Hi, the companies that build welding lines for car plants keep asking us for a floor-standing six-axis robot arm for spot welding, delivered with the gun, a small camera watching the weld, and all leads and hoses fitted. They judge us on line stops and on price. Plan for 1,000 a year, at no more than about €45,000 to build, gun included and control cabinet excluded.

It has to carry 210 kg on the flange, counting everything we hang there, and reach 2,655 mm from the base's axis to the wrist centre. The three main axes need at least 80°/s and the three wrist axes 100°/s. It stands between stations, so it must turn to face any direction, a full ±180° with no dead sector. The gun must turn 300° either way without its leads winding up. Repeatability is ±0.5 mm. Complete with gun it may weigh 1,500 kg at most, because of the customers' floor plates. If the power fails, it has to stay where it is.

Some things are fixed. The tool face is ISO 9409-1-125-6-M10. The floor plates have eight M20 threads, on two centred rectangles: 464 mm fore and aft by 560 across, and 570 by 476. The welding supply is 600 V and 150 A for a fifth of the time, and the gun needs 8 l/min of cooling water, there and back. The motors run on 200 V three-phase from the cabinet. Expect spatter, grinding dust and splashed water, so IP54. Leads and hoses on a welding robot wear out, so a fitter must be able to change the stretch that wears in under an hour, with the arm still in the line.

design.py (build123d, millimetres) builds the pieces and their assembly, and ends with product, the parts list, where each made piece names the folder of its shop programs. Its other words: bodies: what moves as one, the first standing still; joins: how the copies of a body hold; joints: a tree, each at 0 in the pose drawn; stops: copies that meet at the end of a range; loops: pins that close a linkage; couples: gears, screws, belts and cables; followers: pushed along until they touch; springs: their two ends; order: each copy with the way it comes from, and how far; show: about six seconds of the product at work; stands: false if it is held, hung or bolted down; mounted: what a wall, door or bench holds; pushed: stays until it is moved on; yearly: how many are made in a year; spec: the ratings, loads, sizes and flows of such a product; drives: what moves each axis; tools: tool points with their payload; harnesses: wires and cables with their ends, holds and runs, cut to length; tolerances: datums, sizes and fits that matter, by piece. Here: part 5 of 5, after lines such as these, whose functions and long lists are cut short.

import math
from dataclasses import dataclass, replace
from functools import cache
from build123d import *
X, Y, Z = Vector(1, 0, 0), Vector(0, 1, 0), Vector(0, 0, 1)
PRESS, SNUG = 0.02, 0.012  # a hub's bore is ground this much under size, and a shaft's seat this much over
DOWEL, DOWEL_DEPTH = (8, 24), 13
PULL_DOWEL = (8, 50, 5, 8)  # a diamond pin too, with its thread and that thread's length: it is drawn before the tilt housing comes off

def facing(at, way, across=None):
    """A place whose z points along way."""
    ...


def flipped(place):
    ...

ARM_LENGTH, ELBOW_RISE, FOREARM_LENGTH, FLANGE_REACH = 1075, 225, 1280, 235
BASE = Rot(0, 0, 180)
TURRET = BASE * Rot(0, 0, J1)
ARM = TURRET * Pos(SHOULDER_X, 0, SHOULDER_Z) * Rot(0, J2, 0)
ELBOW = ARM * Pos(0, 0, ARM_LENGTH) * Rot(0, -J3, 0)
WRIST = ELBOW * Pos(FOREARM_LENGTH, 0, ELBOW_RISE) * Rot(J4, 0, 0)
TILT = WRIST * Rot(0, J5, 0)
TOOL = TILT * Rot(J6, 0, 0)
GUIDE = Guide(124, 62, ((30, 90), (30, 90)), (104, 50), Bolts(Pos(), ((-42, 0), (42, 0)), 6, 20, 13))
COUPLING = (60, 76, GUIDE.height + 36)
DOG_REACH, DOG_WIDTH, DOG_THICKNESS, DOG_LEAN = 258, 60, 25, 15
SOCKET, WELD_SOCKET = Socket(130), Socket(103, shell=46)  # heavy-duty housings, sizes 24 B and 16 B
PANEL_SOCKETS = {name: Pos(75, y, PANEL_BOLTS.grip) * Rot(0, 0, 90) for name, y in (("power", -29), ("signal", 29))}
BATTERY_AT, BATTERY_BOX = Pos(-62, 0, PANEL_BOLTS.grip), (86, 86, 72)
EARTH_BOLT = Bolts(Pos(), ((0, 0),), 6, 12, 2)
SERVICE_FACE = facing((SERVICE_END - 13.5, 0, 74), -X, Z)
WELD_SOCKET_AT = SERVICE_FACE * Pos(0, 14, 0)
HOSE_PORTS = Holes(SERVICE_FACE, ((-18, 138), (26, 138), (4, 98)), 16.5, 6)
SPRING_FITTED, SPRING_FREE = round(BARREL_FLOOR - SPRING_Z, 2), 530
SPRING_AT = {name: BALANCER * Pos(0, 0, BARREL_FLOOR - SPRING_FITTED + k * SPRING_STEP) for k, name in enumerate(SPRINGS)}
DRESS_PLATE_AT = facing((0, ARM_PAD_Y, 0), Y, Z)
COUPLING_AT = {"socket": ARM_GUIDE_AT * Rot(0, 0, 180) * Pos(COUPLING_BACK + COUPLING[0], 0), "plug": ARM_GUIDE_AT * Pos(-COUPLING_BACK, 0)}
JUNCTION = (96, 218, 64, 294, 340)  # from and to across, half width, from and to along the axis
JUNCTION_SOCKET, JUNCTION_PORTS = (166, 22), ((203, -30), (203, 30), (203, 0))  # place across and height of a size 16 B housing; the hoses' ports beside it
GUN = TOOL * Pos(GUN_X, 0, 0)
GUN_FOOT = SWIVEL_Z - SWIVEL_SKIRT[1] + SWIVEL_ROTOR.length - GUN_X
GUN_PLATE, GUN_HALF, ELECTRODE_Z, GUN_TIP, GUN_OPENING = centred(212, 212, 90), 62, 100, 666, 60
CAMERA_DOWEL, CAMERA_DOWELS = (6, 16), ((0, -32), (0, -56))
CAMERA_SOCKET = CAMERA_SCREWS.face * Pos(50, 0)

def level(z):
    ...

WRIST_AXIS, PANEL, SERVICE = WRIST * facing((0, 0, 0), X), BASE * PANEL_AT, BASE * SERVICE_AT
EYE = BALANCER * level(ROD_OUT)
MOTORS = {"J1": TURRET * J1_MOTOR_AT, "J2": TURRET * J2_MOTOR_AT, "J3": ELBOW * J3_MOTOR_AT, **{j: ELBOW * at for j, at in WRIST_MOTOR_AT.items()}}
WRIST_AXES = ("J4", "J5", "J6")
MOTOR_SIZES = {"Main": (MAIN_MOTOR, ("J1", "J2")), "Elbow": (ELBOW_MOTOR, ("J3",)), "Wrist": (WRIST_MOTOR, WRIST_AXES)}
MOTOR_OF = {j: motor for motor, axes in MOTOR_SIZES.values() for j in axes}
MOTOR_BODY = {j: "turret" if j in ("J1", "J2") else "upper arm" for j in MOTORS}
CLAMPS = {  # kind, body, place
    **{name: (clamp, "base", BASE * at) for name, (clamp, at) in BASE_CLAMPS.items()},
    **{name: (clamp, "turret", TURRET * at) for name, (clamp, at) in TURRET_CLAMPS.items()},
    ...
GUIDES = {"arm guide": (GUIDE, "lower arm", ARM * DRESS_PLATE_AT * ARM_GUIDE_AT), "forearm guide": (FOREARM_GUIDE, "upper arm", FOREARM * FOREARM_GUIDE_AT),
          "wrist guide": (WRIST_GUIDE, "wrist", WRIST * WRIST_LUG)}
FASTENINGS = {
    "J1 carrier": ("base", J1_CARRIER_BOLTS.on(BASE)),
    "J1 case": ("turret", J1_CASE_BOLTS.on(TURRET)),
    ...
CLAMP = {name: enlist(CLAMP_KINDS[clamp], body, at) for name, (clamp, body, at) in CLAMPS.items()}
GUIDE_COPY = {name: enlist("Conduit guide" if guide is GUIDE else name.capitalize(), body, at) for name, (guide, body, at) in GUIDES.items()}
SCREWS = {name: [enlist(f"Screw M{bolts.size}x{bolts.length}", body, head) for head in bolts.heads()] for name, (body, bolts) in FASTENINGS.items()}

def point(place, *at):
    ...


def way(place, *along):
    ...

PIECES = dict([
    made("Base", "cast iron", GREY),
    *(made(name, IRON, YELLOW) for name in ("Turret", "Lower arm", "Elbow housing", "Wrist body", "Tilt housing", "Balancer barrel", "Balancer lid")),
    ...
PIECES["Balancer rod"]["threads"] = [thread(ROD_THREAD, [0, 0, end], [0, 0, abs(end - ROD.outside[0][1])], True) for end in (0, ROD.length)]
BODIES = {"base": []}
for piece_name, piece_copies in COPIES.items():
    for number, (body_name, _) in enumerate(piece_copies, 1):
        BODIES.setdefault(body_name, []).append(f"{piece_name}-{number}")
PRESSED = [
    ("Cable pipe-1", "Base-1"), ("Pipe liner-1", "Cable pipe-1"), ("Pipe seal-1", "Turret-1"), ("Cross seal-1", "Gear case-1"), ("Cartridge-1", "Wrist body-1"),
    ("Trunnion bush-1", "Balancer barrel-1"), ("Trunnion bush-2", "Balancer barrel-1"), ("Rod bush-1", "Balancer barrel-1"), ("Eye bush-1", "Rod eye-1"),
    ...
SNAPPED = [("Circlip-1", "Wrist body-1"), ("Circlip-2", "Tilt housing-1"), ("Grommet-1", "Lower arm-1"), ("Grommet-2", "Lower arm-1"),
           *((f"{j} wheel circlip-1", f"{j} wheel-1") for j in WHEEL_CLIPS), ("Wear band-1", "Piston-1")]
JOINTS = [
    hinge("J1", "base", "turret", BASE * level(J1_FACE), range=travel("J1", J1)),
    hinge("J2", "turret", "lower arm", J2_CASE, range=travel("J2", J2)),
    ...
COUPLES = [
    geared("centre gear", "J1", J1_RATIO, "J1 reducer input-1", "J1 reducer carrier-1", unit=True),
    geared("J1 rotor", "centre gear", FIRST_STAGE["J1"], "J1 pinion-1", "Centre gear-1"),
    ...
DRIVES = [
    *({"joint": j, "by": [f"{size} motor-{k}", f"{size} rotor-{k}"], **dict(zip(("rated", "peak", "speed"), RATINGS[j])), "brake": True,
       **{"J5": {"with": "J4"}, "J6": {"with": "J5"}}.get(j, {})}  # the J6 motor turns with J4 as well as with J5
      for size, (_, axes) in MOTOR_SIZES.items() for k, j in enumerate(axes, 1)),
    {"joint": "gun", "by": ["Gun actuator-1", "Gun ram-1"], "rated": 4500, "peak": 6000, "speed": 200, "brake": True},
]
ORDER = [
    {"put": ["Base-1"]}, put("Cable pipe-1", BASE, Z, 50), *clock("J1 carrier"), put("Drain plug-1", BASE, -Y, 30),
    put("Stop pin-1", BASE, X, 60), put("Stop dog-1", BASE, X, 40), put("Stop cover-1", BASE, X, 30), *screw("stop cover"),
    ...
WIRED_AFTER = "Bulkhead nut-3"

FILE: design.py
# ---------------------------------------------------------------- wiring
# Amplifiers, supplies, their breakers and the two-channel stop circuit are in the cabinet; the stop drops the motor and brake rails, and the brakes close.
#   200 V three-phase, from the six-axis amplifier by Socket-1: at rated torque 32 A rms to J1 and J2 and 30 A to J3 (0.94 N m/A), 13.5 A to J4 to J6 (0.89 N m/A)
#   earth, by Socket-1: 16 mm2 to the earth screws of base and lower arm, and to turret and elbow by their motors' earth cores, 20 and 17.5 mm2 together
#   90 V brake rail, from the amplifier's brake outputs by Socket-1: 0.4 A a brake, beside each motor's power cores
#   5 V and a serial pair, from the amplifier by Socket-2: 0.3 A an encoder
#   screens: the drain wires of the six encoder cables meet in a splice, which has an earth screw of its own in the base and goes on by Socket-2;
#     those of the gun's encoder and the video have their own contacts in swivel, coupling and weld socket, to the cabinet's earth bar
#   6 V backup, from the fused battery box by two splices in the base to the backup pair of each encoder's cable
#   600 V, 1 kHz, from the weld inverter by the weld socket: 150 A for a fifth of the time, 70 A rms, through the swivel to the gun's transformer
#   gun servo 200 V 5 A, its brake and encoder, and the camera's 12 V 0.3 A with its video pair: by the weld socket, through the swivel
# The motors' cores lie loose in sleeves, where they bear J1's twist. From the turret to the wrist guide the dress pack lies in conduit.


def plug(copy, kind, place, **more):
    return {"on": copy, "by": kind, "at": point(place), "out": way(place), "row": way(place, *Y), **more}


def motor_plug(j, part):
    """An angled plug on a motor or on its encoder."""
    (size, k), encoder = MOTOR_COPY[j], part == "encoder"
    place = MOTORS[j] * (MOTOR_OF[j].encoder_socket if encoder else MOTOR_OF[j].power_socket)
    kind = "M12 8" if encoder else "M17 6" if j in WRIST_AXES else "M40 6"
    leaves = way(TURRET if MOTOR_BODY[j] == "turret" else ELBOW, *PLUG_EXITS[j][encoder])
    return plug(f"{size} {part}-{k}", kind, place, exit=leaves, row=list(Vector(leaves).cross(Vector(way(place)))), fitted_in_place=True, keyed="length and label")


def earth_lug(name, out):
    face = FASTENINGS[name][1].face
    return {"on": SCREWS[name][0], "by": "ring M6", "at": point(face, 0, 0, EARTH_BOLT.grip), "out": way(face, *out), "row": way(face)}


def in_base(kind, at, along):
    return {"by": kind, "at": point(BASE, *at), "along": way(BASE, *along)}


def covered(cover, *runs):
    return [{"via": run, "cover": cover} for run in runs]


def held(name, bore=0):
    clamp, _, place = CLAMPS[name]
    return {"by": CLAMP[name], "at": point(place, 0, 0, clamp.bores[bore][1]), "along": way(place, *X), "after": SCREWS[name][-1]}


def led(place, *spots):
    return [point(place, *spot) for spot in spots]


def guided(name):
    guide, _, place = GUIDES[name]
    return led(place, *((x, 0, guide.height) for x in (-48, 0, 48)))


def cable(kind, d, start, end, cores, first=0, last=0):
    return {"kind": kind, "d": d, "from": start, "to": end,
            "cores": [[net, str(first + k), str(last + k), colour, amps] for k, (net, colour, amps) in enumerate(cores, 1)]}


def power_cores(name, amps):
    return [(f"{name} U", "red", amps), (f"{name} V", "white", amps), (f"{name} W", "black", amps), (f"{name} PE", "green-yellow", 0),
            (f"{name} brake +", "brown 0.75 mm2", 0.4), (f"{name} brake -", "blue 0.75 mm2", 0.4)]


def encoder_cores(name):
    return [("5V", "red 0.5 mm2", 0.3), ("0V", "black 0.5 mm2", 0.3), (f"{name} data +", "green", 0.02), (f"{name} data -", "yellow", 0.02),
            ("6V backup", "pink", 0.01), ("0V backup", "grey", 0.01), DRAIN]


def motor_wires(j, first):
    size, amps = MOTOR_FEED[j]
    return [[net, f"power.{first + k}", f"{j} motor.{k}", f"{0.75 if 'brake' in net else size} mm2 PTFE {colour.split()[0]}", load]
            for k, (net, colour, load) in enumerate(power_cores(j, amps), 1)]


def encoder_tails(j, number):
    """The cores of an encoder's cable, from where its jacket ends."""
    return [[net, f"fan.{7 * number + k}", f"{net}.1" if k > 4 else f"signal.{4 * number + k}", f"{0.5 if 'mm2' in colour else 0.25} mm2 {colour.split()[0]}", amps]
            for k, (net, colour, amps) in enumerate(encoder_cores(j), 1)]


def weld_wires(start, end):
    return [[net, f"{start}.{k}", f"{end}.{k}", f"35 mm2 flex 600 V {colour}", amps] for k, (net, colour, amps) in enumerate(WELD_CORES, 1)]


def tool_cables(start, end):
    return [cable("6x0.75 robot cable", 6.8, start, end, power_cores("gun", 5), 3, 3), cable("6x0.25 screened robot cable", 6.5, start, end, encoder_cores("gun"), 9, 9),
            cable("4x0.25 screened robot cable", 5.2, start, end, CAMERA_CORES, 16, 16)]


def coupling_end(half):
    """The conduit's fitting; the contacts and hose nipples lie inside the half"""
    return plug(f"Dress {half}-1", "mould", ARM * DRESS_PLATE_AT * COUPLING_AT[half] * facing((COUPLING[0] / 2, 0, GUIDE.height), X))


def hose(k, start, end):
    return {"kind": "black PU hose {}x{}".format(*HOSES[k - 1]), "d": HOSES[k - 1][0], "from": start, "to": end}


HOSES = ((12, 9), (12, 9), (8, 5))  # water in, water out, air; 8 l/min lose 1.1 bar there and back
MOTOR_FEED = {"J1": (10, 32), "J2": (10, 32), "J3": (10, 30), **{j: (2.5, 13.5) for j in WRIST_AXES}}  # mm2 and A
DRAIN = ("screen", "clear", 0)  # the bare wire under a cable's screen, sleeved where it leaves the jacket
CAMERA_CORES = [("12V", "brown", 0.3), ("camera 0V", "blue", 0.3), ("video +", "white", 0.02), ("video -", "black", 0.02), DRAIN]
WELD_CORES = (("weld U", "black", 70), ("weld V", "brown", 70), ("weld PE", "green-yellow", 0))
MOTOR_COPY = {j: (size, k) for size, (_, axes) in MOTOR_SIZES.items() for k, j in enumerate(axes, 1)}
PLUG_EXITS = {"J1": (Z, Z), "J2": (-X, -X), "J3": (Z, Z), "J4": (X, -Z), "J5": (-Y, -Y), "J6": (X, Z)}  # power and encoder, in the motor's link
JUNCTION_FACE = TILT * facing((JUNCTION[3], 0, 0), -X)

MOTOR_HARNESS = {
    "name": "Motors",
    "after": WIRED_AFTER,
    "ends": {
        "power": plug("Socket-1", "heavy-duty 38", PANEL * PANEL_SOCKETS["power"] * SOCKET.back, amps=40, mm2=16, fitted_in_place=True, keyed="coding pins"),
        "signal": plug("Socket-2", "heavy-duty 25", PANEL * PANEL_SOCKETS["signal"] * SOCKET.back, amps=10, mm2=0.5, fitted_in_place=True, keyed="coding pins"),
        "earth": earth_lug("earth", Y),
        "arm earth": earth_lug("arm earth", (-0.6, 0.8, 0)),
        "screen earth": earth_lug("screen earth", -X),
        "screen": in_base("splice", (-345, -48, 130), X),
        "battery": plug("Battery box-1", "solder", PANEL * BATTERY_AT * flipped(level(-BATTERY_BOX[2] / 2)), pitch=8),
        "6V backup": in_base("splice", (-366, 24, 100), -Y),
        "0V backup": in_base("splice", (-366, -16, 108), -Y),
        "fan": in_base("strip", (-340, -72, 112), X),
        **{f"{j} {part}": motor_plug(j, part) for j in MOTORS for part in ("motor", "encoder")},
    },
    "holds": {name: held(name) for name in ("trunk", "branch", "arch front", "arch rear", "deck", "loop foot", "loop head", "arm low", "arm high", "elbow left", "elbow right")},
    "runs": [
        ["power", 132, "trunk"],
        ["signal", 55, "fan", 90, "trunk"],
        ["battery", 90, "6V backup", 45, "0V backup", 75, "fan"],
        ["fan", 50, "screen", 50, "screen earth"],
        ["power", 300, "earth"],
        ["arm high", 150, "arm earth"],
        *covered("sleeve",
                 ["trunk", 850, *led(BASE, (-120, -48, 80), (-42, -14, 112), (-26, -8, 190), (-24, -10, 400), (-12, -36, 600)), "branch"],
                 ["branch", 420, *led(TURRET, (-40, -50, 805), (-85, -62, 765), (-120, -100, 752), (-165, -140, 785), (-205, -160, 745)), "J1 motor"],
                 ["branch", 720, *led(TURRET, (25, -50, 808), (56, -52, 760), (60, -66, 680), (62, -200, 540), (150, -305, 510)), "J2 motor"],
                 ["trunk", 965, *led(BASE, (-120, -25, 76), (-20, 16, 105), (4, 22, 190), (10, 16, 400), (32, -45, 590), (36, -102, 730)), "arch front"],
                 ["elbow right", 470, *led(ELBOW, (40, -200, 222), (-70, -215, 205), (-140, -190, 140)), "J3 motor"],
                 ["elbow right", 170, "J4 motor"],
                 ["elbow right", 455, *led(ELBOW, (85, -175, 270), (55, -145, 350), (5, -75, 378)), "J5 motor"],
                 ["elbow right", 170, "J6 motor"]),
        *covered("grey conduit 28",
                 ["arch front", 615, *led(TURRET, (0, -113, 905), (-96, -113, 940), (-220, -113, 912), (-305, -113, 830)), "arch rear"],
                 ["loop foot", 850, *led(TURRET, (290, 305, 430), (395, 295, 510), (420, 295, 640), (350, 320, 780), (275, 345, 900)), "loop head", 132, "arm low", 120, "arm high"],
                 ["elbow left", 700, *led(ELBOW, (260, 176, 250), (330, 104, 175), (345, 0, 120), (325, -110, 160), (255, -172, 215)), "elbow right"]),
        *covered("conduit 28",
                 ["arch rear", 780, *led(TURRET, (-325, -112, 570), (-330, -70, 460), (-315, 30, 428), (-250, 190, 420), (-160, 255, 415)), "deck", 198, "loop foot"]),
        *covered("grey sleeve",
                 ["arm high", 1340, *led(ARM, (38, 325, 690), (40, 250, 730), (20, 160, 740), (-90, 110, 775)),
                  *led(ELBOW, (-235, 130, -130), (-255, 152, 40), (-170, 166, 200), (0, 180, 262)), "elbow left"]),
        ["branch", 430, *led(TURRET, (-35, -52, 808), (-65, -62, 765), (-85, -110, 755), (-115, -150, 800), (-165, -166, 795)), "J1 encoder"],
        ["branch", 770, *led(TURRET, (28, -58, 815), (64, -62, 765), (66, -76, 690), (66, -230, 570), (160, -370, 555)), "J2 encoder"],
        ["elbow right", 440, *led(ELBOW, (40, -210, 215), (-60, -230, 170), (-110, -234, 100)), "J3 encoder"],
        ["elbow right", 275, *led(ELBOW, (40, -170, 222), (-30, -155, 222)), "J4 encoder"],
        ["elbow right", 470, *led(ELBOW, (75, -172, 270), (30, -140, 362), (-50, -70, 372)), "J5 encoder"],
        ["elbow right", 275, *led(ELBOW, (40, -170, 228), (-30, -155, 228)), "J6 encoder"],
    ],
    "wires": [*(["PE", f"power.{pin}", f"{end}.1", "16 mm2 flex green-yellow"] for pin, end in ((37, "earth"), (38, "arm earth"))),
              ["screen>PE", "screen.1", "screen earth.1", "2.5 mm2 flex black"], ["screen", "screen.1", "signal.25", "0.5 mm2 black"],
              ["6V backup", "battery.1", "6V backup.1", "AWG22 red", 0.1], ["0V backup", "battery.2", "0V backup.1", "AWG22 black", 0.1],
              *(wire for k, j in enumerate(MOTORS) for wire in motor_wires(j, 6 * k) + encoder_tails(j, k))],
    "cables": [cable("6x0.25 screened robot cable", 6.5, "fan", f"{j} encoder", encoder_cores(j), 7 * k) for k, j in enumerate(MOTORS)],
}

DRESS_PACK = {
    "name": "Dress pack",
    "after": WIRED_AFTER,
    "ends": {
        "supply": plug("Weld socket-1", "mould", SERVICE * WELD_SOCKET_AT * WELD_SOCKET.back),  # a gland into the back shell
        "coupling": coupling_end("socket"),
        **{f"tap {k}": plug(f"Hose coupling-{k}", "fitting", SERVICE * SERVICE_FACE * Pos(*spot) * flipped(level(-34))) for k, spot in enumerate(HOSE_PORTS.spots, 1)},
    },
    "holds": {name: held(name, -1) for name in ("dress in", "arch front", "arch rear", "foot rear", "foot side", "loop foot", "loop head")},
    "runs": [
        ["tap 1", 860, *led(BASE, (-300, -275, 237), (-170, -390, 200), (-50, -500, 120), (0, -420, 80)), "dress in"],
        ["tap 2", 875, *led(BASE, (-300, -315, 237), (-170, -420, 200), (-35, -520, 120), (10, -420, 80)), "dress in"],
        ["tap 3", 855, *led(BASE, (-300, -295, 203), (-170, -410, 170), (-45, -510, 105), (5, -420, 76)), "dress in"],
        *covered("sleeve",
                 ["supply", 630, *led(BASE, (-380, -300, 125), (-230, -380, 115), (-90, -420, 95), (-8, -375, 78)), "dress in",
                  1040, *led(BASE, (4, -140, 66), (10, -45, 105), (14, -20, 190), (16, -20, 400), (50, -85, 580), (46, -152, 730)), "arch front"]),
        *covered("grey conduit 42",
                 ["arch front", 620, *led(TURRET, (0, -165, 905), (-96, -165, 938), (-220, -165, 910), (-305, -165, 830)), "arch rear"],
                 ["loop foot", 785, *led(TURRET, (270, 325, 480), (370, 345, 545), (385, 370, 660), (325, 390, 790), (272, 400, 900)), "loop head"]),
        *covered("conduit 42",
                 ["arch rear", 530, *led(TURRET, (-315, -180, 580), (-300, -180, 450), (-292, -110, 372)), "foot rear",
                  480, *led(TURRET, (-296, 110, 355), (-300, 250, 375), (-260, 340, 402)), "foot side", 313, *led(TURRET, (-20, 362, 438)), "loop foot"],
                 ["loop head", 390, *led(ARM, (8, 402, 440), (-40, 398, 540), (-86, 395, 640)), "coupling"]),
    ],
    "wires": weld_wires("supply", "coupling"),
    "cables": [*tool_cables("supply", "coupling"), *(hose(k, f"tap {k}", "coupling") for k in (1, 2, 3))],
}

ARM_PACK = {
    "name": "Arm pack",
    "after": WIRED_AFTER,
    "ends": {
        "coupling": coupling_end("plug"),
        "swivel": plug("Swivel stator-1", "heavy-duty 21", JUNCTION_FACE * Pos(JUNCTION_SOCKET[0], 0, JUNCTION_SOCKET[1]), amps=100, mm2=35, fitted_in_place=True),
        **{f"union {k}": plug("Swivel stator-1", "fitting", JUNCTION_FACE * Pos(*spot)) for k, spot in enumerate(JUNCTION_PORTS, 1)},
    },
    "holds": {"wrist box": held("wrist box"),
              "wrist guide": {"by": GUIDE_COPY["wrist guide"], "at": guided("wrist guide")[1], "along": way(WRIST, *X), "after": SCREWS["wrist guide"][-1]}},
    "runs": [
        *covered("conduit 42",
                 ["coupling", 2170, *guided("arm guide")[1:],  # slack at the elbow, to wind round the forearm with J4
                  *led(ELBOW, (-172, 490, -15), (-196, 600, 192), (-182, 570, 385), (-72, 345, 460), (150, 88, 415)), *guided("forearm guide"),
                  *led(ELBOW, (620, 95, 335), (810, 145, 275)), "wrist guide"]),
        *covered("spiral",  # a conduit would kink at the ends of J5's travel
                 ["wrist guide", 365, *led(WRIST, (-135, 178, 14), (-50, 188, 16), (6, 176, -45)), "wrist box", 83, "swivel"]),
        *(["wrist box", 180, f"union {k}"] for k in (1, 2, 3)),
    ],
    "wires": weld_wires("coupling", "swivel"),
    "cables": [*tool_cables("coupling", "swivel"), *(hose(k, "coupling", f"union {k}") for k in (1, 2, 3))],
}

GUN_LEADS = {  # a servo gun takes no air, so the swivel's third way is stoppered
    "name": "Gun",
    "after": SCREWS["camera plate"][-1],
    "ends": {
        "swivel": plug("Swivel rotor-1", "mould", GUN * facing((GUN_FOOT, -83, 0), X, Y)),
        "transformer": plug("Gun transformer-1", "mould", GUN * facing((115, 6 - GUN_HALF, -180), -Y)),  # both are glands into closed terminal boxes
        "servo": plug("Gun actuator-1", "M17 6", GUN * facing((330, -40, ELECTRODE_Z), -Y), fitted_in_place=True),
        "encoder": plug("Gun actuator-1", "M12 8", GUN * facing((260, -40, ELECTRODE_Z), -Y), fitted_in_place=True),
        "camera": plug("Camera-1", "M12 5", GUN * CAMERA_SOCKET, fitted_in_place=True),
        **{f"union {k}": plug("Swivel rotor-1", "fitting", GUN * facing((GUN_FOOT, -83, z), X, Y)) for k, z in ((1, -25), (2, 25))},
        **{f"water {k}": plug("Gun transformer-1", "fitting", GUN * facing((x, -4 - GUN_HALF, -170), -Y)) for k, x in ((1, 260), (2, 305))},
    },
    "holds": {name: {"by": "tape", "on": "Gun frame-1", "at": point(GUN, *at), "along": way(GUN, *along)}
              for name, at, along in (("body", (300, -65, -85), X), ("arm", (540, -23, -60), X), ("tip", (702, -23, 10), Z))},
    "runs": [
        *covered("sleeve", ["swivel", 345, *led(GUN, (165, -95, -15), (180, -130, -90), (135, -130, -165)), "transformer"]),
        ["swivel", 320, *led(GUN, (190, -110, 20), (275, -150, 80), (320, -135, 100)), "servo"],
        ["swivel", 245, *led(GUN, (170, -100, 20), (225, -125, 80), (255, -110, 100)), "encoder"],
        ["swivel", 225, "body", 255, *led(GUN, (450, -66, -75)), "arm", 210, *led(GUN, (665, -23, -52)), "tip", 150, "camera"],
        ["union 1", 340, *led(GUN, (180, -92, -35), (245, -140, -85), (260, -130, -160)), "water 1"],
        ["union 2", 420, *led(GUN, (200, -92, 15), (285, -145, -60), (305, -135, -155)), "water 2"],
    ],
    "wires": weld_wires("swivel", "transformer"),
    "cables": [cable("6x0.75 robot cable", 6.8, "swivel", "servo", power_cores("gun", 5), 3),
               cable("6x0.25 screened robot cable", 6.5, "swivel", "encoder", encoder_cores("gun"), 9),
               cable("4x0.25 screened robot cable", 5.2, "swivel", "camera", CAMERA_CORES, 16),
               *(hose(k, f"union {k}", f"water {k}") for k in (1, 2))],
}
HARNESSES = [MOTOR_HARNESS, DRESS_PACK, ARM_PACK, GUN_LEADS]

WELD = [{"move": {"gun": GUN_OPENING}, "seconds": 0.5}, {"move": {"gun": -20}, "seconds": 0.5}]

product = {
    "name": "Six-axis spot-welding robot arm",
    "yearly": 1000,
    "pieces": PIECES,
    "bodies": BODIES,
    "joins": [[*pair, "press"] for pair in PRESSED] + [[*pair, "snap"] for pair in SNAPPED],
    "joints": JOINTS,
    "loops": [{"between": ["rod", "lower arm"], "at": point(EYE), "axis": way(EYE, *X)}],
    "couples": COUPLES,
    "followers": [{"joint": "stop dog", "between": ["Stop dog-1", "Turret-1"], "pushed": True}],
    "springs": [{"copy": f"{name}-1", "from": ["balancer", point(at, 0, 0, SPRING_FITTED)], "to": ["rod", point(at)]} for name, at in SPRING_AT.items()],
    "stops": [{"joint": "gun", "at": GUN_OPENING, "between": ["Electrode cap-2", "Electrode cap-1"]}, {"joint": "gun", "at": -50, "between": ["Gun ram-1", "Gun actuator-1"]},
              *({"joint": "stop dog", "at": at, "between": ["Stop dog-1", "Base-1"]} for at in (-2 * DOG_LEAN, 0))],
    "drives": DRIVES,
    "tools": [{"on": "Tool flange-1", "at": point(TOOL, FLANGE_REACH, 0, 0), "payload_kg": 210}],
    "tolerances": {name: {"features": [{"at": [(d + PRESS) / 2, 0, length / 4], "size": "js6"}]}  # the shank is drawn in the middle of p6
                   for name, (d, length, *_) in (("Diamond pin", DOWEL), ("Pull dowel", PULL_DOWEL), ("Camera diamond pin", CAMERA_DOWEL))},
    "harnesses": HARNESSES,
    "order": ORDER,
    "show": [
        {"move": {"J1": 15, "J2": 20, "J3": 5, "J4": -10, "J5": -10, "J6": -40}, "seconds": 1},
        *WELD,
        {"move": {"J1": -40, "J2": 30, "J3": 20, "J4": 40, "J5": -50, "J6": 90}, "seconds": 1.6},
        *WELD,
        {"move": {"J1": 0, "J2": 0, "J3": 0, "J4": 0, "J5": 0, "J6": 0, "gun": 0}, "seconds": 1.6},
    ],
    "stands": False,
    "mounted": ["Base-1"],
    "spec": {"grams": 1430000},
}
